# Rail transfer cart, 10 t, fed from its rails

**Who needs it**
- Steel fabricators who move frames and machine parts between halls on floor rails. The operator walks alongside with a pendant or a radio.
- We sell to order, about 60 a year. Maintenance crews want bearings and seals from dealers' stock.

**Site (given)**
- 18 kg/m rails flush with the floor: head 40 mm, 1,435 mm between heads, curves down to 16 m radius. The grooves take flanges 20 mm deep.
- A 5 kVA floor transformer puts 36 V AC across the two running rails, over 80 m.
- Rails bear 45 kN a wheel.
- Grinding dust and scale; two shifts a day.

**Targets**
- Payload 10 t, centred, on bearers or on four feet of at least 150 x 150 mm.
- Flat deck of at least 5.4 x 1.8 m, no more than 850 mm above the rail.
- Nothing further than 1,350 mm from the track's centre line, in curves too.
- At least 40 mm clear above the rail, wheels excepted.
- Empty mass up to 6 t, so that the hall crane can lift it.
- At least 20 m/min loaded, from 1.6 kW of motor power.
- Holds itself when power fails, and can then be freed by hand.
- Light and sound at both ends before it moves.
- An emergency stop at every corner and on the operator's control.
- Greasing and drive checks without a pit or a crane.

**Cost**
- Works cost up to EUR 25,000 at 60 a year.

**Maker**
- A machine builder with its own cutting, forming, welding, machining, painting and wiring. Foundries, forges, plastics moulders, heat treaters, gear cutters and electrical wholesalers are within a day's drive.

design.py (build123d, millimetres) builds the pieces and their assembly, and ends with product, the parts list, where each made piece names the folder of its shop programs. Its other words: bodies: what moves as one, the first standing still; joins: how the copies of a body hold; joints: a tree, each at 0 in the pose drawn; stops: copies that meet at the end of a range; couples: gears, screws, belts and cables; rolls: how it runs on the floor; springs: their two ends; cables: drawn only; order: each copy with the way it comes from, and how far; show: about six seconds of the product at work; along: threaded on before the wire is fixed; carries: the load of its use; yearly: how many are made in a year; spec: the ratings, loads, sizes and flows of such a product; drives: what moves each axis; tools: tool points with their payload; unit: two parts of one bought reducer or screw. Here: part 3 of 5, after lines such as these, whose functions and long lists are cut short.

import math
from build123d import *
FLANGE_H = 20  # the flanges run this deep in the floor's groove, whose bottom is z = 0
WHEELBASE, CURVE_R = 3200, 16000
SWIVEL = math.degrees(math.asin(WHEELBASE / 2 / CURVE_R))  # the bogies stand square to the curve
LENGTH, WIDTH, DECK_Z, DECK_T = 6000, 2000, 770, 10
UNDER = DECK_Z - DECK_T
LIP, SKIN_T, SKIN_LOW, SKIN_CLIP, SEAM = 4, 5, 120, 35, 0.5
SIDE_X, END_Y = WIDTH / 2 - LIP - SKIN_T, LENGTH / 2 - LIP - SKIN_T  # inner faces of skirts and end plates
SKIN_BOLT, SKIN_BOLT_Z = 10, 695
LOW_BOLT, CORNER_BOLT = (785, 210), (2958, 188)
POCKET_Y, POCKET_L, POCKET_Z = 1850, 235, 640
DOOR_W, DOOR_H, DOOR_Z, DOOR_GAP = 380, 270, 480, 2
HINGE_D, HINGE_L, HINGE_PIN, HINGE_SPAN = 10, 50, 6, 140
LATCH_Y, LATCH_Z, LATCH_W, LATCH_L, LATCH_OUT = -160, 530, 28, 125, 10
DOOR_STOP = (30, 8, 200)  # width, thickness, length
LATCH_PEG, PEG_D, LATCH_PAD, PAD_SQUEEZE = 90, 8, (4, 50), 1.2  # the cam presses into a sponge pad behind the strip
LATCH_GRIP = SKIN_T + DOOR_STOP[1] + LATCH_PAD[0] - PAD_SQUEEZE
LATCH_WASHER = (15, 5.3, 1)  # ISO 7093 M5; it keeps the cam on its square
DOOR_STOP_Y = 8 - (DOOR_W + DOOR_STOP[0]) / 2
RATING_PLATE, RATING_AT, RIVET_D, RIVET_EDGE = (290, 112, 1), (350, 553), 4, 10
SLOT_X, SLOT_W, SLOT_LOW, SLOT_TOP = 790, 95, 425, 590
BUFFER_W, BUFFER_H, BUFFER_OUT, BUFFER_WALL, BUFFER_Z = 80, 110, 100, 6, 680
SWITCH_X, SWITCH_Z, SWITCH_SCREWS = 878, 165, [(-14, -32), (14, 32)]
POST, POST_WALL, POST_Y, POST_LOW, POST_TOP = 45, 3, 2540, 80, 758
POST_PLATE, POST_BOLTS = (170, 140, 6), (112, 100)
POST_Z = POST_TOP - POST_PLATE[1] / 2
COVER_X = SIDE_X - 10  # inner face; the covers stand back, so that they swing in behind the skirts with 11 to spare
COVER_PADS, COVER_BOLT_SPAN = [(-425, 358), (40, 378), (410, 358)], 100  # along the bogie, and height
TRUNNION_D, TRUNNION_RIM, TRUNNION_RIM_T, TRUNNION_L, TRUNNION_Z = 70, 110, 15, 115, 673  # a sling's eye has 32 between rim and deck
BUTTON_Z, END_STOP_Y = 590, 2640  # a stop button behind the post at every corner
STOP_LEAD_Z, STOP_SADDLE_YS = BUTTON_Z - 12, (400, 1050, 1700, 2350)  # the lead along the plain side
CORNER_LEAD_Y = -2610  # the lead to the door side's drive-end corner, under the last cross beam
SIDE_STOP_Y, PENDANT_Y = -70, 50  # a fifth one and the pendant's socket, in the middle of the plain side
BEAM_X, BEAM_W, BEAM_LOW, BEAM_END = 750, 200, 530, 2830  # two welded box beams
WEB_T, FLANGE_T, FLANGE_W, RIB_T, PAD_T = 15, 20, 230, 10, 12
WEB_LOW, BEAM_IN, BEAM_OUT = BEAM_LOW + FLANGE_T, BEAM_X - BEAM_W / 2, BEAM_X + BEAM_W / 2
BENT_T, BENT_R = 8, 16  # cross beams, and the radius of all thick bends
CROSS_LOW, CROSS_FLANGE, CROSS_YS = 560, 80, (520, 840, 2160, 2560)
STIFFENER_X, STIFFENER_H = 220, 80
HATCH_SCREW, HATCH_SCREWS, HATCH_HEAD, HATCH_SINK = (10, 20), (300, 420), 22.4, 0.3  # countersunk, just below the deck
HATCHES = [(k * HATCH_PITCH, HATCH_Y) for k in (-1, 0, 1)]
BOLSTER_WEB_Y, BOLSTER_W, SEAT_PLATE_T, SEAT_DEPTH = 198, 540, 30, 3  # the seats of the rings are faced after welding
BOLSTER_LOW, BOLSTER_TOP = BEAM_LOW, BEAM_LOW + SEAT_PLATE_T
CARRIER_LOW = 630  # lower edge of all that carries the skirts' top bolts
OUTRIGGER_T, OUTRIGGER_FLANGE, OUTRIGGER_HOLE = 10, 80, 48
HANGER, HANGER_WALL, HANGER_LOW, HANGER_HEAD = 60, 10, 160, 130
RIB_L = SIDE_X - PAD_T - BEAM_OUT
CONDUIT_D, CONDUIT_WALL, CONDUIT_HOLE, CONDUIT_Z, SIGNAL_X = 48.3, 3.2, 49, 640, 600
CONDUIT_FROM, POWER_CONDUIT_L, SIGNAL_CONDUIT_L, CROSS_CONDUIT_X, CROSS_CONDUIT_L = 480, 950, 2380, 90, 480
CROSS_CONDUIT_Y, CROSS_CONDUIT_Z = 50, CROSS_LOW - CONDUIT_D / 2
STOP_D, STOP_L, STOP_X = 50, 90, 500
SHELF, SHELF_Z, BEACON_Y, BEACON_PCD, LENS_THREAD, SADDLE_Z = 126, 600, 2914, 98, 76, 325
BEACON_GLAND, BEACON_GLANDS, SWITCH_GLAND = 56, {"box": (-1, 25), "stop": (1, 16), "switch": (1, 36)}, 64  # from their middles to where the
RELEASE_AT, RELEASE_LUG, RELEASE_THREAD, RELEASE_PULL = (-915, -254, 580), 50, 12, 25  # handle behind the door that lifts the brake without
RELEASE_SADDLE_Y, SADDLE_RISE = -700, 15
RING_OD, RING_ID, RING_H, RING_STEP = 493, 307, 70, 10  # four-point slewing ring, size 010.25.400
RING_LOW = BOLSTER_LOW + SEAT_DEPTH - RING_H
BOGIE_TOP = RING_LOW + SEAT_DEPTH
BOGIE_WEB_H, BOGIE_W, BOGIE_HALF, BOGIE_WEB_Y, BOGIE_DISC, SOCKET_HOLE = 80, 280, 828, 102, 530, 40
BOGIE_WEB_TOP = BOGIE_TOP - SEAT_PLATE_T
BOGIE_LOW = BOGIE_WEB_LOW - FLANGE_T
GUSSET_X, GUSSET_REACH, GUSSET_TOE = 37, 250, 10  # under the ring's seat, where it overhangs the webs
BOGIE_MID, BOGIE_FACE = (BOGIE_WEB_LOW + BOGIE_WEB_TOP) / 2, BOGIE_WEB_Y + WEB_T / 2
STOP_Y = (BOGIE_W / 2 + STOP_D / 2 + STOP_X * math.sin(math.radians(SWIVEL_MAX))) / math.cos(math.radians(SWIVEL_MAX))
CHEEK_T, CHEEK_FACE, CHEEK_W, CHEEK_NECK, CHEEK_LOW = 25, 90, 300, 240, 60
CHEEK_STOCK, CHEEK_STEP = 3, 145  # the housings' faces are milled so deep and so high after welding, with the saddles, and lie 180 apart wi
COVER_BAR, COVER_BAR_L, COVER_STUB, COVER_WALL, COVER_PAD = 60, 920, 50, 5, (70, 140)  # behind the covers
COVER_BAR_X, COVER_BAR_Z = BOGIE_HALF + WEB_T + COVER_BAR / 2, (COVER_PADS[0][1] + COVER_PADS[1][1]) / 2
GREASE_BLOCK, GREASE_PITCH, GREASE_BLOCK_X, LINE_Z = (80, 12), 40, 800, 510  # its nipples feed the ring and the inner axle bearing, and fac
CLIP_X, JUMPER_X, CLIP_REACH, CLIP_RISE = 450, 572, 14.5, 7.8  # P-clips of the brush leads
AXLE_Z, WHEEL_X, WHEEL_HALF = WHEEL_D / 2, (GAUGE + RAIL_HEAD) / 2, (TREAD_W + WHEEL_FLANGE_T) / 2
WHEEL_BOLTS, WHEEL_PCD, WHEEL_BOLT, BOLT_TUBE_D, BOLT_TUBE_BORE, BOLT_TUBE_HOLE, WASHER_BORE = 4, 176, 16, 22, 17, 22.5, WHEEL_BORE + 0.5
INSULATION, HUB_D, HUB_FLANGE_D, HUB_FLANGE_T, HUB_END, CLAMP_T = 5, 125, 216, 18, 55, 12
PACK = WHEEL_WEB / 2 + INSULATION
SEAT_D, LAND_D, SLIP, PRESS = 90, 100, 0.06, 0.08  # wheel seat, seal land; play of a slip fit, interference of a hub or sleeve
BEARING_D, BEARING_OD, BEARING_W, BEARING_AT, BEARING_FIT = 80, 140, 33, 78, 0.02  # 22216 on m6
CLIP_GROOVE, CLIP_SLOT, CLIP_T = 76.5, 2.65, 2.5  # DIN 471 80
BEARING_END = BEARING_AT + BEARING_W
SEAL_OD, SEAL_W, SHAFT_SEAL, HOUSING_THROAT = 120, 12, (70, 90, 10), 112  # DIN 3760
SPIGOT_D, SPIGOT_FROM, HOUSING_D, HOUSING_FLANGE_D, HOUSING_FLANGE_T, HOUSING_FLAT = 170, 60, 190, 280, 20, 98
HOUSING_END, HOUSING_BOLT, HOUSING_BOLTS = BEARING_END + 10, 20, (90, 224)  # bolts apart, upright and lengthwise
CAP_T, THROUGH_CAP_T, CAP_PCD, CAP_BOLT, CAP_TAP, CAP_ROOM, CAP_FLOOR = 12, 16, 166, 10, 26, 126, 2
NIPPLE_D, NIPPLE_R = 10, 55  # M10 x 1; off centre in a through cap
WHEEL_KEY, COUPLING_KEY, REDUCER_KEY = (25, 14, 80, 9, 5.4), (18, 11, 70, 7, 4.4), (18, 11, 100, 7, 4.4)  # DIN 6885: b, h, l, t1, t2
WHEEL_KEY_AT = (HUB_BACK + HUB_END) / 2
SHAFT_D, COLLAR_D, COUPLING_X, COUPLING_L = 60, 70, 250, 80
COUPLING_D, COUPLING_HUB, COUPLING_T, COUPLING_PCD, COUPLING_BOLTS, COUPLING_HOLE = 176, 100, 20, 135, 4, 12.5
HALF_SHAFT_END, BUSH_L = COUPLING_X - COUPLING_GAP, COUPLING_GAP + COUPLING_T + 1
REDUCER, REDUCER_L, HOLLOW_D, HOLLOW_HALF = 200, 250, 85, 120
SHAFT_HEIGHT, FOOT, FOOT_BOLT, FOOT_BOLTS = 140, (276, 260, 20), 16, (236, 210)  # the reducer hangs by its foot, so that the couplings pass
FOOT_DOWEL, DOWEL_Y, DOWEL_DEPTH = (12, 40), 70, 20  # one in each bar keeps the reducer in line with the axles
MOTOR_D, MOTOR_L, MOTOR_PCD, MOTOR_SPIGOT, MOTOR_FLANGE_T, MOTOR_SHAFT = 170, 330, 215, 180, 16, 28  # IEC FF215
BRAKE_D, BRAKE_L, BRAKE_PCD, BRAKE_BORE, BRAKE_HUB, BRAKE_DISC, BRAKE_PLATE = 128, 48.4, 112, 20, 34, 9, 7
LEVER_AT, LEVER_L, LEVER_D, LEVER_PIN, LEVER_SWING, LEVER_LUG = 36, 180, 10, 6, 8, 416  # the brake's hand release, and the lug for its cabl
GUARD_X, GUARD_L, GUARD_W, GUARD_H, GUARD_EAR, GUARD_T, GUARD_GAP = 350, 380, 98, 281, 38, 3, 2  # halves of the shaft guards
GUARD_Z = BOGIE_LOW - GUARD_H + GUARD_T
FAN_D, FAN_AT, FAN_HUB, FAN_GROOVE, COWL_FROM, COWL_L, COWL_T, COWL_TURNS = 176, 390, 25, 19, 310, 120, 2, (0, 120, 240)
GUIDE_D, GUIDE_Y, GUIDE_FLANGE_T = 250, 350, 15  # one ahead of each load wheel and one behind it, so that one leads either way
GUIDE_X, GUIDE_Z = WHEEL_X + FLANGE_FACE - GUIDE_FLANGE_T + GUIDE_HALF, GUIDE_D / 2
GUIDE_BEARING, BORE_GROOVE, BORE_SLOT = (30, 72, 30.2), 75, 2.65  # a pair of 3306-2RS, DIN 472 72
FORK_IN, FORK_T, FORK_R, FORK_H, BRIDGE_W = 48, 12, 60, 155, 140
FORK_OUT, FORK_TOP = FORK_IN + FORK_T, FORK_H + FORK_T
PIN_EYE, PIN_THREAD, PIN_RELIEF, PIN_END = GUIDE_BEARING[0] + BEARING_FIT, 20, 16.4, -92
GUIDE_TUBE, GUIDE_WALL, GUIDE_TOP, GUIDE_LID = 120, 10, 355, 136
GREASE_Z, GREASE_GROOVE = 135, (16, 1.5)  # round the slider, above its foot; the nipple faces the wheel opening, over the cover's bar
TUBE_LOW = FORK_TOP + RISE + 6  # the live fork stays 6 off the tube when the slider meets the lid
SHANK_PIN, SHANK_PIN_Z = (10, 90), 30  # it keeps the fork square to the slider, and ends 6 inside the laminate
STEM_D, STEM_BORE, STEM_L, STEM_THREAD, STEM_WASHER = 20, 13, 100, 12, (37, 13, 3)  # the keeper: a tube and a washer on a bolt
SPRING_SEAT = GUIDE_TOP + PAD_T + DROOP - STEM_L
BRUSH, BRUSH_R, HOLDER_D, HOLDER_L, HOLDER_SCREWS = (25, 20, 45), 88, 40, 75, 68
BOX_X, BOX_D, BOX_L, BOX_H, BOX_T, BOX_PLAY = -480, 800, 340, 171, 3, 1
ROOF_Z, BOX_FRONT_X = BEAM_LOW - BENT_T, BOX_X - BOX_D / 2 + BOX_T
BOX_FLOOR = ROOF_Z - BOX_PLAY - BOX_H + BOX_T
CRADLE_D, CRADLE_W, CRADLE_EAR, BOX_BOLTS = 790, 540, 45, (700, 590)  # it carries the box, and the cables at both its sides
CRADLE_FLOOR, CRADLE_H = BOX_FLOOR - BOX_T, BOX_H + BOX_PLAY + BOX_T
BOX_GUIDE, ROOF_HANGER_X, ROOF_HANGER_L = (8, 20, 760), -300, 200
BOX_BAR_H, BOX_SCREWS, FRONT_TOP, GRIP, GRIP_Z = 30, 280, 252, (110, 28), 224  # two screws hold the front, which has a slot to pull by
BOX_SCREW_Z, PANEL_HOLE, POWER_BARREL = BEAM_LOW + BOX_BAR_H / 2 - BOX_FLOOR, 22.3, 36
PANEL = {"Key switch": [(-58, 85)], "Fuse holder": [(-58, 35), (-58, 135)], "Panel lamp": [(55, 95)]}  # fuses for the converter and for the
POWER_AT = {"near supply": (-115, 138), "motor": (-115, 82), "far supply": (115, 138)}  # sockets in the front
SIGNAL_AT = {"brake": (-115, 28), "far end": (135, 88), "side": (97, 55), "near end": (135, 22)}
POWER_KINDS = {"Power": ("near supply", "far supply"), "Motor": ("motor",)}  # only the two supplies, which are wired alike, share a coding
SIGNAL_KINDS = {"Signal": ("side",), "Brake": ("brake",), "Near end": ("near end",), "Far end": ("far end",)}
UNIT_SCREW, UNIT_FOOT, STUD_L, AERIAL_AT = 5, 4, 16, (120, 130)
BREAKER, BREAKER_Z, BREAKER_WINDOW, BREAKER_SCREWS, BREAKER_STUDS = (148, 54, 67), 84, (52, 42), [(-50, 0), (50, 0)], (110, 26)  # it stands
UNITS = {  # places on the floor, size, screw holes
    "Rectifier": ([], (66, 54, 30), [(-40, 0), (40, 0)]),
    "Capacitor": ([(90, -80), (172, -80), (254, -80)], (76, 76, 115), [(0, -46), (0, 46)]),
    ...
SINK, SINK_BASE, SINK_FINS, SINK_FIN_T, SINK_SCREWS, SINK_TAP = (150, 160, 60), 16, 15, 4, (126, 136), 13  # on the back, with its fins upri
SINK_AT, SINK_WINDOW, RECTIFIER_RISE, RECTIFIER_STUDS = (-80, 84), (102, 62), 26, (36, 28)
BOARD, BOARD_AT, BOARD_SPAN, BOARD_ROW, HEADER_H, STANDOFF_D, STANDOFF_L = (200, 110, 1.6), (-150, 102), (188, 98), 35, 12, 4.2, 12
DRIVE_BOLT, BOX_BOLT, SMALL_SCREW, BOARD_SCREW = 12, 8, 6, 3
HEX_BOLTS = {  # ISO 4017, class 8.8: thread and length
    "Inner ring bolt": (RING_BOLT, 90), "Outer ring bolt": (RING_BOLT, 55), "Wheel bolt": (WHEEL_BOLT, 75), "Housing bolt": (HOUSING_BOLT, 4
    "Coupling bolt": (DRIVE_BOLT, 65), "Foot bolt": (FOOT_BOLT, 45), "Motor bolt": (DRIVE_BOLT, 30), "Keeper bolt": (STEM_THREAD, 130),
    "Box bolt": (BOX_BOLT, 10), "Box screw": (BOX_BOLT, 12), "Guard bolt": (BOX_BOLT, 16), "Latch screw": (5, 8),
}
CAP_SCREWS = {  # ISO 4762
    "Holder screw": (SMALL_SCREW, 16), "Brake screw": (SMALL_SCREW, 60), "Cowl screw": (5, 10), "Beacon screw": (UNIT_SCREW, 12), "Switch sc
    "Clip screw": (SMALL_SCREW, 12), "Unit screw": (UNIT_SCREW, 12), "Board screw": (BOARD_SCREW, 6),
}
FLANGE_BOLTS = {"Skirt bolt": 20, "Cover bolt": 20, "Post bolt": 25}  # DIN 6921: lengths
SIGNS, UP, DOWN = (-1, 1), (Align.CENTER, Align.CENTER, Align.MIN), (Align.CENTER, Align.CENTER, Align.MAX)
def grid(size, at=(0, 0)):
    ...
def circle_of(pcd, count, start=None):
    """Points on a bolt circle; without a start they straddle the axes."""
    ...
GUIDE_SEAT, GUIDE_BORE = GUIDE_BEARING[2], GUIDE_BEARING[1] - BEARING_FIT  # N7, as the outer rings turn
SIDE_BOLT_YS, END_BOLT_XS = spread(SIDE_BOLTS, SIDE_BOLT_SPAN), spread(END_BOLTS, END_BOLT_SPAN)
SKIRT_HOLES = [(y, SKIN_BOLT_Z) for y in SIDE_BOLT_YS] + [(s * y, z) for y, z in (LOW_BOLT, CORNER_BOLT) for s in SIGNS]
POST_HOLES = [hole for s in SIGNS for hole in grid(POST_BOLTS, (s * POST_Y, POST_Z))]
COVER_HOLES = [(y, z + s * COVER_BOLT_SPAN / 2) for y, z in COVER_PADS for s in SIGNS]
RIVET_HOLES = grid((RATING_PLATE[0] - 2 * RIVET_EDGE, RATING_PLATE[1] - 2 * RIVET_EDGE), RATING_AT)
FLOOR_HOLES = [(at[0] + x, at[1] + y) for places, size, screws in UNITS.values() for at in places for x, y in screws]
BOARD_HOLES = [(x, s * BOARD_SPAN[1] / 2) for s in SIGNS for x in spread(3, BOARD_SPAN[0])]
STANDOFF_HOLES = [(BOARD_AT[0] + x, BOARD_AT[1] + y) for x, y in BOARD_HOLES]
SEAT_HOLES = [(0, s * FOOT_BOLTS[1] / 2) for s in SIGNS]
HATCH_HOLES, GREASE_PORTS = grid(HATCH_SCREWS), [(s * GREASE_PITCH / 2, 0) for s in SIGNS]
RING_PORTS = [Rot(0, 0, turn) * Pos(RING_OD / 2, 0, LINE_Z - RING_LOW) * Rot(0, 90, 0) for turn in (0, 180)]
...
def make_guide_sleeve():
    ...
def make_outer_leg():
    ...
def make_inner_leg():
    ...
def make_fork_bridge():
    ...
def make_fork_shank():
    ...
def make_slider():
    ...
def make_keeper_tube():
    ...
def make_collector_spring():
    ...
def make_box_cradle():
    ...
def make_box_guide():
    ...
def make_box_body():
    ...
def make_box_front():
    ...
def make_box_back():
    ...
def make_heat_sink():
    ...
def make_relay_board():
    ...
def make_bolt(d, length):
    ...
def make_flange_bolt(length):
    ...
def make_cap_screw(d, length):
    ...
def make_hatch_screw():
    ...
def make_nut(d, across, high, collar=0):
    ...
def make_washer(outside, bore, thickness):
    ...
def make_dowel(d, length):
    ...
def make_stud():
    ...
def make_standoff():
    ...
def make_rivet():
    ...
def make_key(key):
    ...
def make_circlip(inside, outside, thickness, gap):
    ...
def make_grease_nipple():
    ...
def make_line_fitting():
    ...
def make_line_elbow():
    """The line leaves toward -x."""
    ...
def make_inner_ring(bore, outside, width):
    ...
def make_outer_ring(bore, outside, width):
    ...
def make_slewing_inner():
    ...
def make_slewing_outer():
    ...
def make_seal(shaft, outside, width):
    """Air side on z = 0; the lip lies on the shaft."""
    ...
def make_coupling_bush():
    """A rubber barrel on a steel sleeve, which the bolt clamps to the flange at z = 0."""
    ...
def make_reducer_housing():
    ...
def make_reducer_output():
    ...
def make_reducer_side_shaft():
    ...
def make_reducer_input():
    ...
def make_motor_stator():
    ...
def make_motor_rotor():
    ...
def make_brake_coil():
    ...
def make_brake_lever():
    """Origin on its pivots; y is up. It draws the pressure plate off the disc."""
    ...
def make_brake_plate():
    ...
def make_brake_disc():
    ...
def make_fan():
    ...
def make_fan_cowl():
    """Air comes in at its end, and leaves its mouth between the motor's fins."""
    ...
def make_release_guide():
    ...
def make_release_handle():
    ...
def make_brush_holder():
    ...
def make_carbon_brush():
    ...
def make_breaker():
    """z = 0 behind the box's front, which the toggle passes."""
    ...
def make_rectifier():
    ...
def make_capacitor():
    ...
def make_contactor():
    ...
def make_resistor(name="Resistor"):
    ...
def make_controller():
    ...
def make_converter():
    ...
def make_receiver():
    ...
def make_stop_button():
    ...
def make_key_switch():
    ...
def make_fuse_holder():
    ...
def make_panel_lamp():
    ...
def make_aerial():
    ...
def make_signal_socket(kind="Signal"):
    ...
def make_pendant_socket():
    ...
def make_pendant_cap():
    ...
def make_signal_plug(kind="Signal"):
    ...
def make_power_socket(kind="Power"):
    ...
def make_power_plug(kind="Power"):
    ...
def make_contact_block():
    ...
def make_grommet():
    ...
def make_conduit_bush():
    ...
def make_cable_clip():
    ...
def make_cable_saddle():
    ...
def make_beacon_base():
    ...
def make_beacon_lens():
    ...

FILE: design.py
def make_limit_switch():
    """z = 0 on the end plate; y is up."""
    with BuildPart() as switch:
        block(42, 84, 0, 30)
        block(36, 20, 2, 28, (0, -50))  # head
        block(5, 38, 10, 20, (-25.5, -66))  # the lever swings along the track, on a ramp in the floor
        for y, d, first, last in ((-52, 14, -28, 0), (-80, 20, -36, -28)):  # its shaft and its roller
            with Locations(Pos(0, y, 15) * Rot(0, 90, 0)):
                drum(d, first, last)
        with Locations(Pos(0, 0, 15) * Rot(-90, 0, 0)):  # gland
            drum(22, 0, SWITCH_GLAND)
        bores(UNIT_SCREW, [(-x, y) for x, y in SWITCH_SCREWS], 12, 12)
    return switch.part


def hinge_barrel(side):
    """Half a drop-shaped barrel; its tail is welded to the sheet at x = HINGE_D / 2."""
    with BuildSketch() as drop:
        Circle(HINGE_D / 2)
        Polygon(*[(HINGE_D * x, -side * HINGE_D * y) for x, y in ((0, 0), (0.5, 0), (0.5, 1.1), (-0.15, 0.47))][::-side], align=None)
    extrude(drop.sketch, HINGE_L / 2, dir=(0, 0, side))


def make_hinge_pin_half():
    with BuildPart() as half:
        hinge_barrel(-1)
        drum(HINGE_PIN, 0, 18)
    return half.part


def make_hinge_socket_half():
    with BuildPart() as half:
        hinge_barrel(1)
        drum(HINGE_PIN + 0.2, 0, 19, mode=Mode.SUBTRACT)
    return half.part


def make_latch_body():
    with BuildPart() as body:
        with BuildSketch():
            with Locations((0, 16 - LATCH_L / 2)):
                RectangleRounded(LATCH_W, LATCH_L, 4)
        extrude(amount=4)
        drum(22, 0.2 - LATCH_GRIP, 0)
        drum(PEG_D, -SKIN_T, 0, (0, -LATCH_PEG))
        drum(12.1, -LATCH_GRIP, 4, mode=Mode.SUBTRACT)
    return body.part


def make_latch_handle():
    with BuildPart() as handle:
        with BuildSketch(Plane.XY.offset(4.1)):
            with Locations((0, -45)):
                RectangleRounded(18, 112, 5)
        extrude(amount=LATCH_OUT - 4.1)
        drum(12, -LATCH_GRIP, 4.1)
        block(8, 8, -LATCH_GRIP - 3, -LATCH_GRIP)
        bores(5, [(0, 0)], 8 - LATCH_GRIP, 11)
    return handle.part


def make_latch_pad():
    return flat_plate(DOOR_STOP[0], LATCH_PAD[1], LATCH_PAD[0])


def make_latch_cam():
    with BuildPart() as cam:
        with BuildSketch(Plane.XY.offset(-LATCH_GRIP - 3)):
            with Locations((17, 0)):
                SlotOverall(54, 18)
            Rectangle(8, 8, mode=Mode.SUBTRACT)
        extrude(amount=3)
        chamfer(cam.faces().sort_by(Axis.Z)[-1].outer_wire().edges(), 1.5)  # lead-in
    return cam.part


# ---------------------------------------------------------------- where the copies stand
X, Y, Z = Vector(1, 0, 0), Vector(0, 1, 0), Vector(0, 0, 1)
ALONG_X, FLIP = Rot(0, 90, 0), Rot(180, 0, 0)  # z along x, with x downward; turned over about x


def facing(origin, z_dir, x_dir=None):
    return Plane(origin=origin, x_dir=x_dir, z_dir=z_dir).location


def lengthwise(x, y=0, z=0, way=1):
    """An upright plate along the track."""
    return facing((x, y, z), way * X, way * Y)


def crosswise(y, x=0, z=0, way=1):
    """An upright plate across the track; its z points to -y."""
    return facing((x, y, z), -way * Y, way * X)


def on(frames, *places):
    return [frame * place for frame in frames for place in places]


def at_holes(points, z):
    return [Pos(x, y, z) for x, y in points]


CART = Pos(0, 0, FLANGE_H)
HALVES = on([CART], Pos(), Rot(0, 0, 180))  # the frame is the same from either end
CORNERS = [(sx, sy) for sx in SIGNS for sy in SIGNS]
PIVOTS = on(HALVES, Pos(0, -WHEELBASE / 2))
BOGIES = [PIVOTS[0] * Rot(0, 0, -SWIVEL), PIVOTS[1] * Rot(0, 0, SWIVEL)]  # the first is driven
STATIONS = on(BOGIES, *[Rot(0, 0, turn) * Pos(WHEEL_X, 0, AXLE_Z) * ALONG_X for turn in (0, 180)])
JOURNALS = on(STATIONS, Pos(), FLIP)  # outer and inner bearing of each wheel
GUIDE_SPOTS = [(sx, sy) for sy in SIGNS for sx in (1, -1)]  # on a bogie: the outboard pair, then the inboard pair
GUIDES = on(BOGIES, *[Pos(sx * GUIDE_X, sy * GUIDE_Y, GUIDE_Z) * Rot(0, 0, 90 - 90 * sx) for sx, sy in GUIDE_SPOTS])
GUIDE_AXES = on(GUIDES, ALONG_X)
HOLDERS = on(GUIDES, lengthwise(-FORK_OUT, 0, BRUSH_R, -1))
BOGIE_SIDES = [(bogie, s) for bogie in BOGIES for s in (1, -1)]
SHAFT = BOGIES[0] * Pos(0, 0, AXLE_Z) * ALONG_X
MOTOR = BOGIES[0] * facing((0, REDUCER_L, AXLE_Z), Y, -X)
REDUCER_FOOT = BOGIES[0] * Pos(0, 0, AXLE_Z + SHAFT_HEIGHT) * FLIP
REDUCER_SEATS = on([REDUCER_FOOT], *[Rot(0, 0, turn) * Pos(FOOT_BOLTS[0] / 2, 0) for turn in (0, 180)])
HALF_SHAFTS = on([SHAFT], Pos(), FLIP)
GUARDS = on(BOGIES[:1], *[Pos(sx * GUARD_X, sy * GUARD_GAP, GUARD_Z) * Rot(0, 0, 90 - 90 * sy) for sx, sy in CORNERS])
COUPLINGS = on(HALF_SHAFTS, Pos(0, 0, COUPLING_X)) + on(HALF_SHAFTS, Pos(0, 0, HALF_SHAFT_END) * FLIP)  # on the axles, then on the half shafts
COUPLING_PINS = on(COUPLINGS[::2] + COUPLINGS[1::2], *at_holes(PIN_HOLES, 0))
LEVER = MOTOR * Pos(0, 0, MOTOR_L + LEVER_AT)
RELEASE = CART * facing(RELEASE_AT, Y, X)
THROUGH = [1, 3]  # the journals that the drive passes through
CAP_SEATS = on(JOURNALS, Pos(0, 0, HOUSING_END))
CAP_FACES = [seat * Pos(0, 0, THROUGH_CAP_T if k in THROUGH else CAP_T) for k, seat in enumerate(CAP_SEATS)]
CAP_PORTS = [face * Pos(-NIPPLE_R * (k in THROUGH), 0, 0) for k, face in enumerate(CAP_FACES)]
GREASE_BLOCKS = [bogie * lengthwise(s * GREASE_BLOCK_X, s * GREASE_PITCH / 2, LINE_Z, s) for bogie, s in BOGIE_SIDES]
DOOR_SIDE = CART * lengthwise(-SIDE_X - SKIN_T / 2)
HINGES = [CART * Pos(-SIDE_X - SKIN_T - HINGE_D / 2, (DOOR_W - DOOR_GAP) / 2, DOOR_Z + s * HINGE_SPAN / 2) for s in SIGNS]
LATCH = CART * lengthwise(-SIDE_X - SKIN_T, LATCH_Y, LATCH_Z, -1)
CAM_BACK = LATCH * Pos(0, 0, -LATCH_GRIP - 3) * FLIP

BEACONS = on(HALVES, Pos(SLOT_X, -BEACON_Y, SHELF_Z) * FLIP)
SWITCHES = on(HALVES, crosswise(-END_Y, SWITCH_X, SWITCH_Z, -1))
BOX = CART * Pos(BOX_X, 0, BOX_FLOOR)
CRADLE = CART * Pos(BOX_X, 0, CRADLE_FLOOR)
SINK_SEAT = BOX * facing((BOX_D / 2, *SINK_AT), -X, Z)
UNIT_SEATS = {name: on([BOX], *at_holes(places, 0)) for name, (places, size, screws) in UNITS.items()} | {"Rectifier": [SINK_SEAT * Pos(RECTIFIER_RISE, 0) * Rot(0, 0, 90)]}
BOARD_SEAT = BOX * Pos(*BOARD_AT, STANDOFF_L - BOX_T)
SOCKETS = {name: BOX * lengthwise(-BOX_D / 2, y, z, -1) * Rot(0, 0, 180 * (y > 0)) for name, (y, z) in (POWER_AT | SIGNAL_AT).items()}  # their x points to the box's nearer side
POWER_SOCKETS, SIGNAL_SOCKETS, POWER_PLUGS, SIGNAL_PLUGS = (
    {f"{kind} {half}": [SOCKETS[name] for name in names] for kind, names in kinds.items()} for half in ("socket", "plug") for kinds in (POWER_KINDS, SIGNAL_KINDS))
BOX_DEVICES = {**{name: [BOX * lengthwise(-BOX_D / 2, *at, -1) for at in spots] for name, spots in PANEL.items()}, **SIGNAL_SOCKETS, "Aerial": [BOX * lengthwise(BOX_D / 2, *AERIAL_AT)]}
SKIN_DEVICES = {"Stop button": [CART * lengthwise(s * (SIDE_X + SKIN_T), y, BUTTON_Z, s) for s, y in ((-1, END_STOP_Y), (-1, -END_STOP_Y), (1, SIDE_STOP_Y), (1, -END_STOP_Y), (1, END_STOP_Y))],
                "Pendant socket": [CART * lengthwise(SIDE_X + SKIN_T, PENDANT_Y, BUTTON_Z)]}
BREAKER_SEAT = BOX * facing((BOX_T - BOX_D / 2, 0, BREAKER_Z), -X, Z)
POWER_CONDUITS = on(HALVES, crosswise(-CONDUIT_FROM, 0, CONDUIT_Z))
CROSS_CONDUIT = CART * lengthwise(CROSS_CONDUIT_X, CROSS_CONDUIT_Y, CROSS_CONDUIT_Z)
SIGNAL_CONDUITS = on(HALVES, crosswise(-CONDUIT_FROM, SIGNAL_X, CONDUIT_Z))
CLIPS = on(BOGIES, *[facing((s * CLIP_X, -BOGIE_FACE, BOGIE_MID), -Y, -Z) for s in SIGNS], *[facing((s * JUMPER_X, 0, BOGIE_LOW), -Z, -s * X) for s in SIGNS])
DIAPHRAGM_YS = [s * y for y in (CROSS_YS[0], WHEELBASE / 2 - BOLSTER_WEB_Y, POCKET_Y) for s in SIGNS]
RIB_Z = (UNDER + CARRIER_LOW) / 2


def key_on(d, key, at):
    return facing((d / 2 - key[3], 0, at), X, Z)


PLACES = {
    "Deck plate": [CART * Pos(0, 0, UNDER + DECK_T / 2)],
    "Hatch frame": on([CART], *at_holes(HATCHES, UNDER - PAD_T / 2)),
    "Hatch lid": on([CART], *at_holes(HATCHES, UNDER + DECK_T / 2)),
    "Hatch screw": on(on([CART], *at_holes(HATCHES, DECK_Z)), *at_holes(HATCH_HOLES, -HATCH_SINK)),
    "Main web": [CART * lengthwise(s * x, 0, (UNDER + WEB_LOW) / 2) for x in (BEAM_IN + WEB_T / 2, BEAM_OUT - WEB_T / 2) for s in SIGNS],
    "Main flange": [CART * facing((s * BEAM_X, 0, BEAM_LOW + FLANGE_T / 2), Z, Y) for s in SIGNS],
    "Diaphragm": [CART * crosswise(y, s * BEAM_X, (UNDER + WEB_LOW) / 2) for s in SIGNS for y in DIAPHRAGM_YS],
    "Stiffener": [CART * crosswise(BEAM_END, s * STIFFENER_X, UNDER - STIFFENER_H / 2) for s in SIGNS],
    "Cross beam": on(HALVES, *[crosswise(-y) for y in CROSS_YS]) + [HALVES[1] * crosswise(0)],
    "Bolster web": on(PIVOTS, *[crosswise(s * BOLSTER_WEB_Y) for s in SIGNS]),
    "Bolster rib": on(PIVOTS, *[lengthwise(s * STIFFENER_X, 0, (UNDER - STIFFENER_H + BOLSTER_TOP) / 2) for s in SIGNS]),
    "Bolster plate": on(PIVOTS, Pos(0, 0, BOLSTER_LOW + SEAT_PLATE_T / 2) * FLIP),
    "Swivel stop": on(PIVOTS, *[Pos(STOP_X, s * STOP_Y, BOLSTER_LOW - STOP_L) for s in SIGNS]),
    "End beam": on(HALVES, crosswise(-BEAM_END - FLANGE_T / 2)),
    "Rib": [CART * crosswise(sy * POST_Y, sx * (BEAM_OUT + RIB_L / 2), RIB_Z) for sx, sy in CORNERS]
    + on(HALVES, *[lengthwise(x, PAD_T + RIB_L / 2 - END_Y, RIB_Z) for x in (-BEAM_X, 0, BEAM_X)]),
    "End bar": on(HALVES, crosswise(PAD_T / 2 - END_Y)),
    "Outrigger": [CART * facing((s * BEAM_OUT, y - math.copysign(OUTRIGGER_HOLE, y), RIB_Z), math.copysign(1, y) * Y, s * X) for s in SIGNS for y in SIDE_BOLT_YS[1:-1]],
    "Corner hanger": [CART * lengthwise(sx * (SIDE_X - PAD_T / 2), way=sy) for sx, sy in CORNERS],
    "Skirt hanger": [CART * facing((sx * SIDE_X, sy * LOW_BOLT[0] - sx * HANGER / 2, HANGER_LOW), Z, sx * Y) for sx, sy in CORNERS],
    "Post pad": [CART * lengthwise(sx * (SIDE_X - PAD_T / 2), sy * POST_Y) for sx, sy in CORNERS],
    "Trunnion": [CART * facing((sx * BEAM_OUT, sy * POCKET_Y, TRUNNION_Z), sx * X) for sx, sy in CORNERS],
    "Buffer tube": on(HALVES, crosswise(-END_Y, 0, BUFFER_Z)),
    "Buffer cap": on(HALVES, crosswise(BUFFER_WALL / 2 - END_Y - SKIN_T - BUFFER_OUT, 0, BUFFER_Z)),
    "Power conduit": POWER_CONDUITS,
    "Signal conduit": SIGNAL_CONDUITS,
    "Cross conduit": [CROSS_CONDUIT],
    "Conduit bush": on(POWER_CONDUITS, FLIP, Pos(0, 0, POWER_CONDUIT_L)) + on(SIGNAL_CONDUITS, FLIP, Pos(0, 0, SIGNAL_CONDUIT_L)) + on([CROSS_CONDUIT], FLIP, Pos(0, 0, CROSS_CONDUIT_L)),
    "Beacon shelf": on(HALVES, Pos(SLOT_X, -BEACON_Y, SHELF_Z + BENT_T / 2)),
    "Box roof": [CART * Pos(BOX_X, 0, ROOF_Z + BENT_T / 2)],
    "Roof hanger": [CART * lengthwise(ROOF_HANGER_X, CROSS_CONDUIT_Y, (CROSS_LOW + BEAM_LOW) / 2)],
    "Box bar": [CART * lengthwise(BOX_FRONT_X + RIB_T / 2, 0, BOX_FLOOR + BOX_SCREW_Z)],
    "Release lug": [RELEASE * Pos(0, 0, -PAD_T / 2)],
    # skin
    "Door skirt": [DOOR_SIDE],
    "Plain skirt": [CART * lengthwise(SIDE_X + SKIN_T / 2)],
    "End plate": on(HALVES, crosswise(-END_Y - SKIN_T / 2)),
    "Skirt bolt": [CART * lengthwise(s * (SIDE_X + SKIN_T), y, z, s) for s in SIGNS for y, z in SKIRT_HOLES] + on(HALVES, *[crosswise(-END_Y - SKIN_T, x, SKIN_BOLT_Z) for x in END_BOLT_XS]),
    "Post plate": [CART * lengthwise(sx * (SIDE_X + SKIN_T + POST_PLATE[2] / 2), sy * POST_Y, POST_Z) for sx, sy in CORNERS],
    "Post": [CART * Pos(sx * (SIDE_X + SKIN_T + POST_PLATE[2] + POST / 2), sy * POST_Y, POST_LOW) for sx, sy in CORNERS],
    "Post cap": [CART * Pos(sx * (SIDE_X + SKIN_T + POST_PLATE[2] + POST / 2), sy * POST_Y, POST_TOP - POST_WALL / 2) for sx, sy in CORNERS],
    "Post bolt": [CART * lengthwise(s * (SIDE_X + SKIN_T + POST_PLATE[2]), y, z, s) for s in SIGNS for y, z in POST_HOLES],
    "Door": [DOOR_SIDE],
    "Door stop": [CART * facing((DOOR_STOP[1] / 2 - SIDE_X, DOOR_STOP_Y, DOOR_Z - DOOR_STOP[2] / 2), Z, Y)],
    "Hinge pin half": HINGES,
    "Hinge socket half": HINGES,
    "Latch body": [LATCH],
    "Latch handle": [LATCH],
    "Latch nut": [LATCH * Pos(0, 0, -SKIN_T) * FLIP],
    "Latch cam": [LATCH],
    "Latch pad": [CART * lengthwise(DOOR_STOP[1] + LATCH_PAD[0] / 2 - SIDE_X, DOOR_STOP_Y, LATCH_Z)],
    "Latch washer": [CAM_BACK],
    "Latch screw": [CAM_BACK * Pos(0, 0, LATCH_WASHER[2])],
    "Rating plate": [DOOR_SIDE * Pos(0, 0, -(SKIN_T + RATING_PLATE[2]) / 2)],
    "Rivet": [CART * lengthwise(-SIDE_X - SKIN_T - RATING_PLATE[2], y, z, -1) for y, z in RIVET_HOLES],
    "Beacon base": BEACONS,
    "Beacon lens": BEACONS,
    "Beacon screw": on(BEACONS, *at_holes(circle_of(BEACON_PCD, 3, 270), 4)),
    "Limit switch": SWITCHES,
    "Switch screw": on(HALVES, *[crosswise(-END_Y - SKIN_T, SWITCH_X + x, SWITCH_Z + z) for x, z in SWITCH_SCREWS]),
    "Cable saddle": on(HALVES, crosswise(-END_Y, SWITCH_X, SADDLE_Z, -1)) + [CART * facing((-BEAM_X, RELEASE_SADDLE_Y, BEAM_LOW), -Z, Y)]
    + [CART * facing((BEAM_OUT, y, STOP_LEAD_Z), X, Z) for y in STOP_SADDLE_YS]
    + [CART * facing((x, CORNER_LEAD_Y, z), -Z, Y) for x, z in ((-BEAM_X, BEAM_LOW), (BEAM_X, BEAM_LOW), (0, CROSS_LOW))],
    # bogies
    "Slewing inner ring": on(PIVOTS, Pos(0, 0, RING_LOW)),
    "Slewing outer ring": on(BOGIES, Pos(0, 0, RING_LOW)),
    "Inner ring bolt": on(PIVOTS, *[hole * FLIP for hole in at_holes(INNER_RING_HOLES, RING_LOW + RING_STEP)]),
    "Outer ring bolt": on(BOGIES, *[hole * FLIP for hole in at_holes(OUTER_RING_HOLES, BOGIE_WEB_TOP)]),
    "Bogie top": on(BOGIES, Pos(0, 0, BOGIE_TOP - SEAT_PLATE_T / 2)),
    "Bogie bottom": on(BOGIES, Pos(0, 0, BOGIE_LOW + FLANGE_T / 2)),
    "Bogie web": on(BOGIES, *[crosswise(s * BOGIE_WEB_Y) for s in SIGNS]),
    "Grommet": on(BOGIES, *[crosswise(s * BOGIE_WEB_Y, 0, BOGIE_MID) for s in SIGNS]),
    "Bogie gusset": on(BOGIES, *[lengthwise(sx * GUSSET_X, way=sy) for sx, sy in GUIDE_SPOTS]),
    "Bogie end": [bogie * lengthwise(s * (BOGIE_HALF + WEB_T / 2), 0, (BOGIE_TOP + BOGIE_LOW) / 2) for bogie, s in BOGIE_SIDES],
    "Cheek": on(JOURNALS, Pos(0, 0, CHEEK_FACE + CHEEK_STOCK - CHEEK_T / 2) * Rot(0, 0, 90)),
    "Cover bar": [bogie * crosswise(COVER_BAR_L / 2, s * COVER_BAR_X, COVER_BAR_Z) for bogie, s in BOGIE_SIDES],
    "Bar cap": [bogie * crosswise(-end * (COVER_BAR_L + COVER_WALL) / 2, s * COVER_BAR_X, COVER_BAR_Z, end) for bogie, s in BOGIE_SIDES for end in SIGNS],
    "Cover stub": [bogie * lengthwise(s * (COVER_BAR_X + COVER_BAR / 2), y, COVER_BAR_Z, s) for bogie, s in BOGIE_SIDES for y, z in COVER_PADS],
    "Cover pad": [bogie * lengthwise(s * (COVER_X - PAD_T / 2), y, z) for bogie, s in BOGIE_SIDES for y, z in COVER_PADS],
    "Wheel cover": [bogie * lengthwise(s * (COVER_X + SKIN_T / 2)) for bogie, s in BOGIE_SIDES],
    "Cover bolt": [bogie * lengthwise(s * (COVER_X + SKIN_T), y, z, s) for bogie, s in BOGIE_SIDES for y, z in COVER_HOLES],
    "Guide arm": on(BOGIES, *[crosswise(sy * BOGIE_FACE, sx * GUIDE_X, BOGIE_MID, -sy) for sx, sy in GUIDE_SPOTS]),
    "Guide tube": on(GUIDES, Pos(0, 0, TUBE_LOW)),
    "Guide lid": on(GUIDES, Pos(0, 0, GUIDE_TOP + PAD_T / 2)),
    "Guide nipple": on(GUIDES, lengthwise(GUIDE_TUBE / 2, 0, FORK_TOP + GREASE_Z)),
    "Grease block": GREASE_BLOCKS,
    "Block nipple": on(GREASE_BLOCKS, *at_holes(GREASE_PORTS, FLANGE_T / 2)),
    "Block fitting": on(GREASE_BLOCKS, *[port * FLIP for port in at_holes(GREASE_PORTS, -FLANGE_T / 2)]),
    "Ring fitting": on(on(BOGIES, Pos(0, 0, RING_LOW)), *RING_PORTS),
    "Cable clip": CLIPS,
    "Clip screw": on(CLIPS, Pos(CLIP_REACH, 0, 2)),
    # wheel sets
    "Drive axle": STATIONS[:2],
    "Idle axle": STATIONS[2:],
    "Wheel key": on(STATIONS, key_on(SEAT_D, WHEEL_KEY, WHEEL_KEY_AT)),
    "Wheel hub": STATIONS,
    "Insulating sleeve": STATIONS,
    "Insulating washer": on(STATIONS, *[Pos(0, 0, s * (PACK - INSULATION / 2)) for s in SIGNS]),
    "Wheel": STATIONS,
    "Bolt tube": on(STATIONS, *at_holes(circle_of(WHEEL_PCD, WHEEL_BOLTS), -PACK)),
    "Clamp ring": on(STATIONS, Pos(0, 0, PACK + CLAMP_T / 2)),
    "Wheel bolt": on(STATIONS, *at_holes(circle_of(WHEEL_PCD, WHEEL_BOLTS), PACK + CLAMP_T)),
    "Axle spacer": STATIONS,
    "Bearing housing": JOURNALS,
    "Housing seal": on(JOURNALS, Pos(0, 0, SPIGOT_FROM + 0.5 + SEAL_W) * FLIP),  # its lip faces the wheel: it keeps dirt out, and lets spent grease pass
    "Axle bearing inner": on(JOURNALS, Pos(0, 0, BEARING_AT)),
    "Axle bearing outer": on(JOURNALS, Pos(0, 0, BEARING_AT)),
    "Axle circlip": on(JOURNALS, Pos(0, 0, BEARING_END + 0.05)),
    "Blind cap": [seat for k, seat in enumerate(CAP_SEATS) if k not in THROUGH],
    "Through cap": [CAP_SEATS[k] for k in THROUGH],
    "Shaft seal": [CAP_FACES[k] * Pos(0, 0, -0.5) * FLIP for k in THROUGH],
    "Cap bolt": on(CAP_FACES, *at_holes(circle_of(CAP_PCD, 4), 0)),
    "Grease nipple": CAP_PORTS[::2],
    "Line elbow": CAP_PORTS[1::2],
    "Housing bolt": on(JOURNALS, *at_holes(grid(HOUSING_BOLTS), CHEEK_FACE + HOUSING_FLANGE_T)),
    # drive
    "Half shaft": HALF_SHAFTS,
    "Reducer key": on(HALF_SHAFTS, key_on(SHAFT_D, REDUCER_KEY, HOLLOW_HALF / 2)),
    "Coupling half": COUPLINGS,
    "Coupling key": on(COUPLINGS, key_on(SHAFT_D, COUPLING_KEY, COUPLING_L / 2)),
    "Coupling bush": on(COUPLING_PINS, FLIP),
    "Coupling bolt": on(COUPLING_PINS, FLIP * Pos(0, 0, BUSH_L)),
    "Coupling nut": on(COUPLING_PINS, Pos(0, 0, COUPLING_T)),
    "Reducer housing": [SHAFT],
    "Reducer output": [SHAFT],
    "Reducer side shaft": [SHAFT],
    "Reducer input": [MOTOR],
    "Reducer seat": REDUCER_SEATS,
    "Foot dowel": on(REDUCER_SEATS, Pos(0, DOWEL_Y, -DOWEL_DEPTH)),
    "Foot bolt": on(REDUCER_SEATS, *at_holes(SEAT_HOLES, FOOT[2])),
    "Motor stator": [MOTOR],
    "Motor rotor": [MOTOR],
    "Motor bolt": on([MOTOR], *at_holes(circle_of(MOTOR_PCD, 4), MOTOR_FLANGE_T)),
    "Brake coil": [MOTOR * Pos(0, 0, MOTOR_L)],
    "Brake plate": [MOTOR * Pos(0, 0, MOTOR_L)],
    "Brake disc": [MOTOR * Pos(0, 0, MOTOR_L)],
    "Brake lever": [LEVER],
    "Brake screw": on([MOTOR], *at_holes(circle_of(BRAKE_PCD, 3, 270), MOTOR_L + BRAKE_L)),
    "Fan": [MOTOR * Pos(0, 0, FAN_AT)],
    "Fan circlip": [MOTOR * Pos(0, 0, FAN_AT + FAN_HUB + 0.05)],
    "Fan cowl": [MOTOR],
    "Cowl screw": on([MOTOR], *COWL_SCREWS),
    "Release guide": [RELEASE],
    "Release handle": [RELEASE],
    "Shaft guard": GUARDS,
    "Guard end": on(GUARDS, *[lengthwise(s * (GUARD_L + GUARD_T) / 2) for s in SIGNS]),
    "Guard bolt": on(BOGIES[:1], *[hole * FLIP for hole in at_holes(GUARD_HOLES, BOGIE_LOW - GUARD_T)]),
    # collectors
    "Guide wheel": GUIDE_AXES,
    "Guide bearing inner": on(GUIDE_AXES, Pos(0, 0, -GUIDE_SEAT), Pos()),
    "Guide bearing outer": on(GUIDE_AXES, Pos(0, 0, -GUIDE_SEAT), Pos()),
    "Bore circlip": on(GUIDE_AXES, Pos(0, 0, GUIDE_SEAT + 0.05)),
    "Guide pin": GUIDE_AXES,
    "Guide sleeve": GUIDE_AXES,
    "Pin washer": on(GUIDE_AXES, FLIP * Pos(0, 0, FORK_OUT)),
    "Lock nut": on(GUIDE_AXES, FLIP * Pos(0, 0, FORK_OUT + 3)),
    "Outer leg": on(GUIDES, lengthwise(FORK_IN + FORK_T / 2)),
    "Inner leg": on(GUIDES, lengthwise(-FORK_IN - FORK_T / 2)),
    "Fork bridge": on(GUIDES, Pos(0, 0, FORK_H + FORK_T / 2)),
    "Slider": on(GUIDES, Pos(0, 0, FORK_TOP)),
    "Fork shank": on(GUIDES, Pos(0, 0, FORK_TOP)),
    "Shank pin": on(GUIDES, crosswise(SHANK_PIN[1] / 2, 0, FORK_TOP + SHANK_PIN_Z)),
    "Collector spring": on(GUIDES, Pos(0, 0, SPRING_SEAT)),
    "Keeper tube": on(GUIDES, Pos(0, 0, SPRING_SEAT)),
    "Keeper washer": on(GUIDES, Pos(0, 0, SPRING_SEAT + STEM_L)),
    "Keeper bolt": on(GUIDES, Pos(0, 0, SPRING_SEAT + STEM_L + STEM_WASHER[2])),
    "Brush holder": HOLDERS,
    "Carbon brush": HOLDERS,
    "Holder screw": on(HOLDERS, *[Pos(s * HOLDER_SCREWS / 2, 0, 6) for s in SIGNS]),
    # electrical box
    "Box body": [BOX],
    "Box front": [BOX * lengthwise((BOX_T - BOX_D) / 2)],
    "Box back": [BOX * lengthwise((BOX_D - BOX_T) / 2)],
    "Box cradle": [CRADLE],
    "Box guide": [CRADLE * lengthwise(-BOX_GUIDE[2] / 2, s * ((BOX_L + BOX_GUIDE[0]) / 2 + BOX_PLAY), BOX_GUIDE[1] / 2) for s in SIGNS],
    "Box bolt": on([CRADLE], *[hole * FLIP for hole in at_holes(grid(BOX_BOLTS), CRADLE_H - 2 * BOX_T)]),
    "Box screw": [BOX * lengthwise(-BOX_D / 2, s * BOX_SCREWS / 2, BOX_SCREW_Z, -1) for s in SIGNS],
    "Stud": on([BOX], *at_holes(FLOOR_HOLES, -BOX_T)),
    "Stud nut": on([BOX], *at_holes(FLOOR_HOLES, UNIT_FOOT)),
    "Heat sink": [SINK_SEAT],
    **UNIT_SEATS,
    "Breaker": [BREAKER_SEAT],
    "Unit screw": on([SINK_SEAT], *at_holes(grid(SINK_SCREWS), BOX_T)) + on(UNIT_SEATS["Rectifier"], *at_holes(UNITS["Rectifier"][2], UNIT_FOOT)) + on([BREAKER_SEAT], *at_holes(BREAKER_SCREWS, BOX_T)),
    "Standoff": on([BOX], *at_holes(STANDOFF_HOLES, -BOX_T)),
    "Relay board": [BOARD_SEAT],
    "Board screw": on([BOARD_SEAT], *at_holes(BOARD_HOLES, BOARD[2])),
    **BOX_DEVICES,
    **SKIN_DEVICES,
    "Contact block": [seat * Pos(0, 0, -wall) for devices, wall in ((BOX_DEVICES, BOX_T), (SKIN_DEVICES, SKIN_T)) for seats in devices.values() for seat in seats],
    "Pendant cap": SKIN_DEVICES["Pendant socket"],
    **SIGNAL_PLUGS,
    **POWER_SOCKETS,
    "Socket nut": on(sum(POWER_SOCKETS.values(), []), Pos(0, 0, -BOX_T) * FLIP),
    **POWER_PLUGS,
}


def placed(name, piece):
    return [place * piece for place in PLACES[name]]


if __name__ == "__main__":
    assembly = Compound(children=[
        *placed("Deck plate", make_deck_plate()),  # Deck plate
        *placed("Hatch frame", make_hatch_frame()),  # Hatch frame
        *placed("Hatch lid", make_hatch_lid()),  # Hatch lid
        *placed("Hatch screw", make_hatch_screw()),  # Hatch screw
        *placed("Main web", make_main_web()),  # Main web
        *placed("Main flange", make_main_flange()),  # Main flange
        *placed("Diaphragm", make_diaphragm()),  # Diaphragm
        *placed("Stiffener", make_stiffener()),  # Stiffener
        *placed("Cross beam", make_cross_beam()),  # Cross beam
        *placed("Bolster web", make_bolster_web()),  # Bolster web
        *placed("Bolster rib", make_bolster_rib()),  # Bolster rib
        *placed("Bolster plate", make_bolster_plate()),  # Bolster plate
        *placed("Swivel stop", make_swivel_stop()),  # Swivel stop
        *placed("End beam", make_end_beam()),  # End beam
        *placed("Rib", make_rib()),  # Rib
        *placed("End bar", make_end_bar()),  # End bar
        *placed("Outrigger", make_outrigger()),  # Outrigger
        *placed("Corner hanger", make_corner_hanger()),  # Corner hanger
        *placed("Skirt hanger", make_skirt_hanger()),  # Skirt hanger
        *placed("Post pad", make_post_pad()),  # Post pad
        *placed("Trunnion", make_trunnion()),  # Trunnion
        *placed("Buffer tube", make_buffer_tube()),  # Buffer tube
        *placed("Buffer cap", make_buffer_cap()),  # Buffer cap
        *placed("Power conduit", make_power_conduit()),  # Power conduit
        *placed("Signal conduit", make_signal_conduit()),  # Signal conduit
        *placed("Cross conduit", make_cross_conduit()),  # Cross conduit
        *placed("Conduit bush", make_conduit_bush()),  # Conduit bush
        *placed("Beacon shelf", make_beacon_shelf()),  # Beacon shelf
        *placed("Box roof", make_box_roof()),  # Box roof
        *placed("Roof hanger", make_roof_hanger()),  # Roof hanger
        *placed("Box bar", make_box_bar()),  # Box bar
        *placed("Release lug", make_release_lug()),  # Release lug
        *placed("Door skirt", make_door_skirt()),  # Door skirt
        *placed("Plain skirt", make_plain_skirt()),  # Plain skirt
        *placed("End plate", make_end_plate()),  # End plate
        *placed("Skirt bolt", make_flange_bolt(FLANGE_BOLTS["Skirt bolt"])),  # Skirt bolt
        *placed("Post plate", make_post_plate()),  # Post plate
        *placed("Post", make_post()),  # Post
        *placed("Post cap", make_post_cap()),  # Post cap
        *placed("Post bolt", make_flange_bolt(FLANGE_BOLTS["Post bolt"])),  # Post bolt
        *placed("Door", make_door()),  # Door
        *placed("Door stop", make_door_stop()),  # Door stop
        *placed("Hinge pin half", make_hinge_pin_half()),  # Hinge pin half
        *placed("Hinge socket half", make_hinge_socket_half()),  # Hinge socket half
        *placed("Latch body", make_latch_body()),  # Latch body
        *placed("Latch handle", make_latch_handle()),  # Latch handle
        *placed("Latch nut", make_nut(22, 27, 5)),  # Latch nut
        *placed("Latch cam", make_latch_cam()),  # Latch cam
        *placed("Latch pad", make_latch_pad()),  # Latch pad
        *placed("Latch washer", make_washer(*LATCH_WASHER)),  # Latch washer
        *placed("Latch screw", make_bolt(*HEX_BOLTS["Latch screw"])),  # Latch screw
        *placed("Rating plate", make_rating_plate()),  # Rating plate
        *placed("Rivet", make_rivet()),  # Rivet
        *placed("Beacon base", make_beacon_base()),  # Beacon base
        *placed("Beacon lens", make_beacon_lens()),  # Beacon lens

        *placed("Beacon screw", make_cap_screw(*CAP_SCREWS["Beacon screw"])),  # Beacon screw
        *placed("Limit switch", make_limit_switch()),  # Limit switch
        *placed("Switch screw", make_cap_screw(*CAP_SCREWS["Switch screw"])),  # Switch screw
        *placed("Cable saddle", make_cable_saddle()),  # Cable saddle
        *placed("Slewing inner ring", make_slewing_inner()),  # Slewing inner ring
        *placed("Slewing outer ring", make_slewing_outer()),  # Slewing outer ring
        *placed("Inner ring bolt", make_bolt(*HEX_BOLTS["Inner ring bolt"])),  # Inner ring bolt
        *placed("Outer ring bolt", make_bolt(*HEX_BOLTS["Outer ring bolt"])),  # Outer ring bolt
        *placed("Bogie top", make_bogie_top()),  # Bogie top
        *placed("Bogie bottom", make_bogie_bottom()),  # Bogie bottom
        *placed("Bogie web", make_bogie_web()),  # Bogie web
        *placed("Bogie gusset", make_bogie_gusset()),  # Bogie gusset
        *placed("Grommet", make_grommet()),  # Grommet
        *placed("Bogie end", make_bogie_end()),  # Bogie end
        *placed("Cheek", make_cheek()),  # Cheek
        *placed("Cover bar", make_cover_bar()),  # Cover bar
        *placed("Bar cap", make_bar_cap()),  # Bar cap
        *placed("Cover stub", make_cover_stub()),  # Cover stub
        *placed("Cover pad", make_cover_pad()),  # Cover pad
        *placed("Wheel cover", make_wheel_cover()),  # Wheel cover
        *placed("Cover bolt", make_flange_bolt(FLANGE_BOLTS["Cover bolt"])),  # Cover bolt
        *placed("Guide arm", make_guide_arm()),  # Guide arm
        *placed("Guide tube", make_guide_tube()),  # Guide tube
        *placed("Guide lid", make_guide_lid()),  # Guide lid
        *placed("Guide nipple", make_grease_nipple()),  # Guide nipple
        *placed("Grease block", make_grease_block()),  # Grease block
        *placed("Block nipple", make_grease_nipple()),  # Block nipple
        *placed("Block fitting", make_line_fitting()),  # Block fitting
        *placed("Ring fitting", make_line_fitting()),  # Ring fitting
        *placed("Cable clip", make_cable_clip()),  # Cable clip
        *placed("Clip screw", make_cap_screw(*CAP_SCREWS["Clip screw"])),  # Clip screw
        *placed("Drive axle", make_drive_axle()),  # Drive axle
        *placed("Idle axle", make_idle_axle()),  # Idle axle
        *placed("Wheel key", make_key(WHEEL_KEY)),  # Wheel key
        *placed("Wheel hub", make_wheel_hub()),  # Wheel hub
        *placed("Insulating sleeve", make_insulating_sleeve()),  # Insulating sleeve
        *placed("Insulating washer", make_insulating_washer()),  # Insulating washer
        *placed("Wheel", make_wheel()),  # Wheel
        *placed("Bolt tube", make_bolt_tube()),  # Bolt tube
        *placed("Clamp ring", make_clamp_ring()),  # Clamp ring
        *placed("Wheel bolt", make_bolt(*HEX_BOLTS["Wheel bolt"])),  # Wheel bolt
        *placed("Axle spacer", make_axle_spacer()),  # Axle spacer
        *placed("Bearing housing", make_bearing_housing()),  # Bearing housing
        *placed("Housing seal", make_seal(LAND_D, SEAL_OD, SEAL_W)),  # Housing seal
        *placed("Axle bearing inner", make_inner_ring(BEARING_D, BEARING_OD, BEARING_W)),  # Axle bearing inner
        *placed("Axle bearing outer", make_outer_ring(BEARING_D, BEARING_OD, BEARING_W)),  # Axle bearing outer
        *placed("Axle circlip", make_circlip(CLIP_GROOVE, 91, CLIP_T, 9)),  # Axle circlip
        *placed("Blind cap", make_blind_cap()),  # Blind cap
        *placed("Through cap", make_through_cap()),  # Through cap
        *placed("Shaft seal", make_seal(*SHAFT_SEAL)),  # Shaft seal
        *placed("Cap bolt", make_bolt(*HEX_BOLTS["Cap bolt"])),  # Cap bolt
        *placed("Grease nipple", make_grease_nipple()),  # Grease nipple
        *placed("Line elbow", make_line_elbow()),  # Line elbow
        *placed("Housing bolt", make_bolt(*HEX_BOLTS["Housing bolt"])),  # Housing bolt
        *placed("Half shaft", make_half_shaft()),  # Half shaft
        *placed("Reducer key", make_key(REDUCER_KEY)),  # Reducer key
        *placed("Coupling half", make_coupling_half()),  # Coupling half
        *placed("Coupling key", make_key(COUPLING_KEY)),  # Coupling key
        *placed("Coupling bush", make_coupling_bush()),  # Coupling bush
        *placed("Coupling bolt", make_bolt(*HEX_BOLTS["Coupling bolt"])),  # Coupling bolt
        *placed("Coupling nut", make_nut(DRIVE_BOLT, 18, 10.8, 3.6)),  # Coupling nut
        *placed("Reducer housing", make_reducer_housing()),  # Reducer housing
        *placed("Reducer output", make_reducer_output()),  # Reducer output
        *placed("Reducer side shaft", make_reducer_side_shaft()),  # Reducer side shaft
        *placed("Reducer input", make_reducer_input()),  # Reducer input
        *placed("Reducer seat", make_reducer_seat()),  # Reducer seat
        *placed("Foot dowel", make_dowel(*FOOT_DOWEL)),  # Foot dowel
        *placed("Foot bolt", make_bolt(*HEX_BOLTS["Foot bolt"])),  # Foot bolt
        *placed("Motor stator", make_motor_stator()),  # Motor stator
        *placed("Motor rotor", make_motor_rotor()),  # Motor rotor
        *placed("Motor bolt", make_bolt(*HEX_BOLTS["Motor bolt"])),  # Motor bolt
        *placed("Brake coil", make_brake_coil()),  # Brake coil
        *placed("Brake plate", make_brake_plate()),  # Brake plate
        *placed("Brake disc", make_brake_disc()),  # Brake disc
        *placed("Brake lever", make_brake_lever()),  # Brake lever
        *placed("Brake screw", make_cap_screw(*CAP_SCREWS["Brake screw"])),  # Brake screw
        *placed("Fan", make_fan()),  # Fan
        *placed("Fan circlip", make_circlip(FAN_GROOVE, 26, 1.2, 2)),  # Fan circlip
        *placed("Fan cowl", make_fan_cowl()),  # Fan cowl
        *placed("Cowl screw", make_cap_screw(*CAP_SCREWS["Cowl screw"])),  # Cowl screw
        *placed("Release guide", make_release_guide()),  # Release guide
        *placed("Release handle", make_release_handle()),  # Release handle
        *placed("Shaft guard", make_shaft_guard()),  # Shaft guard
        *placed("Guard end", make_guard_end()),  # Guard end
        *placed("Guard bolt", make_bolt(*HEX_BOLTS["Guard bolt"])),  # Guard bolt
        *placed("Guide wheel", make_guide_wheel()),  # Guide wheel
        *placed("Guide bearing inner", make_inner_ring(*GUIDE_BEARING)),  # Guide bearing inner
        *placed("Guide bearing outer", make_outer_ring(*GUIDE_BEARING)),  # Guide bearing outer
        *placed("Bore circlip", make_circlip(62, BORE_GROOVE, 2.5, 8)),  # Bore circlip
        *placed("Guide pin", make_guide_pin()),  # Guide pin
        *placed("Guide sleeve", make_guide_sleeve()),  # Guide sleeve
        *placed("Pin washer", make_washer(37, 21, 3)),  # Pin washer
        *placed("Lock nut", make_nut(PIN_THREAD, 30, 18, 6)),  # Lock nut
        *placed("Outer leg", make_outer_leg()),  # Outer leg
        *placed("Inner leg", make_inner_leg()),  # Inner leg
        *placed("Fork bridge", make_fork_bridge()),  # Fork bridge
        *placed("Slider", make_slider()),  # Slider
        *placed("Fork shank", make_fork_shank()),  # Fork shank
        *placed("Shank pin", make_dowel(*SHANK_PIN)),  # Shank pin
        *placed("Collector spring", make_collector_spring()),  # Collector spring
        *placed("Keeper tube", make_keeper_tube()),  # Keeper tube
        *placed("Keeper washer", make_washer(*STEM_WASHER)),  # Keeper washer
        *placed("Keeper bolt", make_bolt(*HEX_BOLTS["Keeper bolt"])),  # Keeper bolt
        *placed("Brush holder", make_brush_holder()),  # Brush holder
        *placed("Carbon brush", make_carbon_brush()),  # Carbon brush
        *placed("Holder screw", make_cap_screw(*CAP_SCREWS["Holder screw"])),  # Holder screw
        *placed("Box body", make_box_body()),  # Box body
        *placed("Box front", make_box_front()),  # Box front
        *placed("Box back", make_box_back()),  # Box back
        *placed("Box cradle", make_box_cradle()),  # Box cradle
        *placed("Box guide", make_box_guide()),  # Box guide
        *placed("Box bolt", make_bolt(*HEX_BOLTS["Box bolt"])),  # Box bolt
        *placed("Box screw", make_bolt(*HEX_BOLTS["Box screw"])),  # Box screw
        *placed("Stud", make_stud()),  # Stud
        *placed("Stud nut", make_nut(UNIT_SCREW, 8, 4.7, 1.5)),  # Stud nut
        *placed("Heat sink", make_heat_sink()),  # Heat sink
        *placed("Rectifier", make_rectifier()),  # Rectifier
        *placed("Capacitor", make_capacitor()),  # Capacitor
        *placed("Contactor", make_contactor()),  # Contactor
        *placed("Resistor", make_resistor()),  # Resistor
        *placed("Charging resistor", make_resistor("Charging resistor")),  # Charging resistor
        *placed("Controller", make_controller()),  # Controller
        *placed("Converter", make_converter()),  # Converter
        *placed("Receiver", make_receiver()),  # Receiver
        *placed("Breaker", make_breaker()),  # Breaker
        *placed("Unit screw", make_cap_screw(*CAP_SCREWS["Unit screw"])),  # Unit screw
        *placed("Standoff", make_standoff()),  # Standoff
        *placed("Relay board", make_relay_board()),  # Relay board
        *placed("Board screw", make_cap_screw(*CAP_SCREWS["Board screw"])),  # Board screw
        *placed("Pendant socket", make_pendant_socket()),  # Pendant socket
        *placed("Key switch", make_key_switch()),  # Key switch
        *placed("Fuse holder", make_fuse_holder()),  # Fuse holder
        *placed("Panel lamp", make_panel_lamp()),  # Panel lamp
        *placed("Stop button", make_stop_button()),  # Stop button
        *placed("Contact block", make_contact_block()),  # Contact block
        *placed("Aerial", make_aerial()),  # Aerial
        *placed("Pendant cap", make_pendant_cap()),  # Pendant cap
        *placed("Signal socket", make_signal_socket()),  # Signal socket
        *placed("Signal plug", make_signal_plug()),  # Signal plug
        *placed("Brake socket", make_signal_socket("Brake")),  # Brake socket
        *placed("Brake plug", make_signal_plug("Brake")),  # Brake plug
        *placed("Near end socket", make_signal_socket("Near end")),  # Near end socket
        *placed("Near end plug", make_signal_plug("Near end")),  # Near end plug
        *placed("Far end socket", make_signal_socket("Far end")),  # Far end socket
        *placed("Far end plug", make_signal_plug("Far end")),  # Far end plug
        *placed("Power socket", make_power_socket()),  # Power socket
        *placed("Socket nut", make_nut(POWER_BARREL, 42, 6)),  # Socket nut
        *placed("Power plug", make_power_plug()),  # Power plug
        *placed("Motor socket", make_power_socket("Motor")),  # Motor socket
        *placed("Motor plug", make_power_plug("Motor")),  # Motor plug
    ])


# ---------------------------------------------------------------- the product
def copies(*names):
    return [f"{name}-{k + 1}" for name in names for k in range(len(PLACES[name]))]


def share(index, units, *names):
    """The copies that belong to one of several like units."""
    return [copy for name in names for k, copy in enumerate(copies(name)) if k * units // len(PLACES[name]) == index]


def place_of(copy):
    name, number = copy.rsplit("-", 1)
    return PLACES[name][int(number) - 1]


def point(place, *at):
    return [round(v, 3) for v in (place * Pos(*at)).position]


def way(place, direction=Z):
    return [round(v, 6) for v in (place * Pos(direction)).position - place.position]


def thread(d, pitch, start, end, at=(0, 0), male=False):
    return {"male": male, "d": d, "pitch": pitch, "from": [*at, start], "to": [*at, end]}


def thread_at(place, d, pitch, start, end):
    return {"male": False, "d": d, "pitch": pitch, "from": point(place, 0, 0, start), "to": point(place, 0, 0, end)}


def bought(name, grams, finish="steel", *threads, material="steel"):
    return {"bought": name, "grams": grams, "finish": finish, "material": material, **({"threads": list(threads)} if threads else {})}


ORANGE, GREY, BLUE, BLACK = "#e0621a paint", "light grey paint", "#2f5d8c paint", "black plastic"
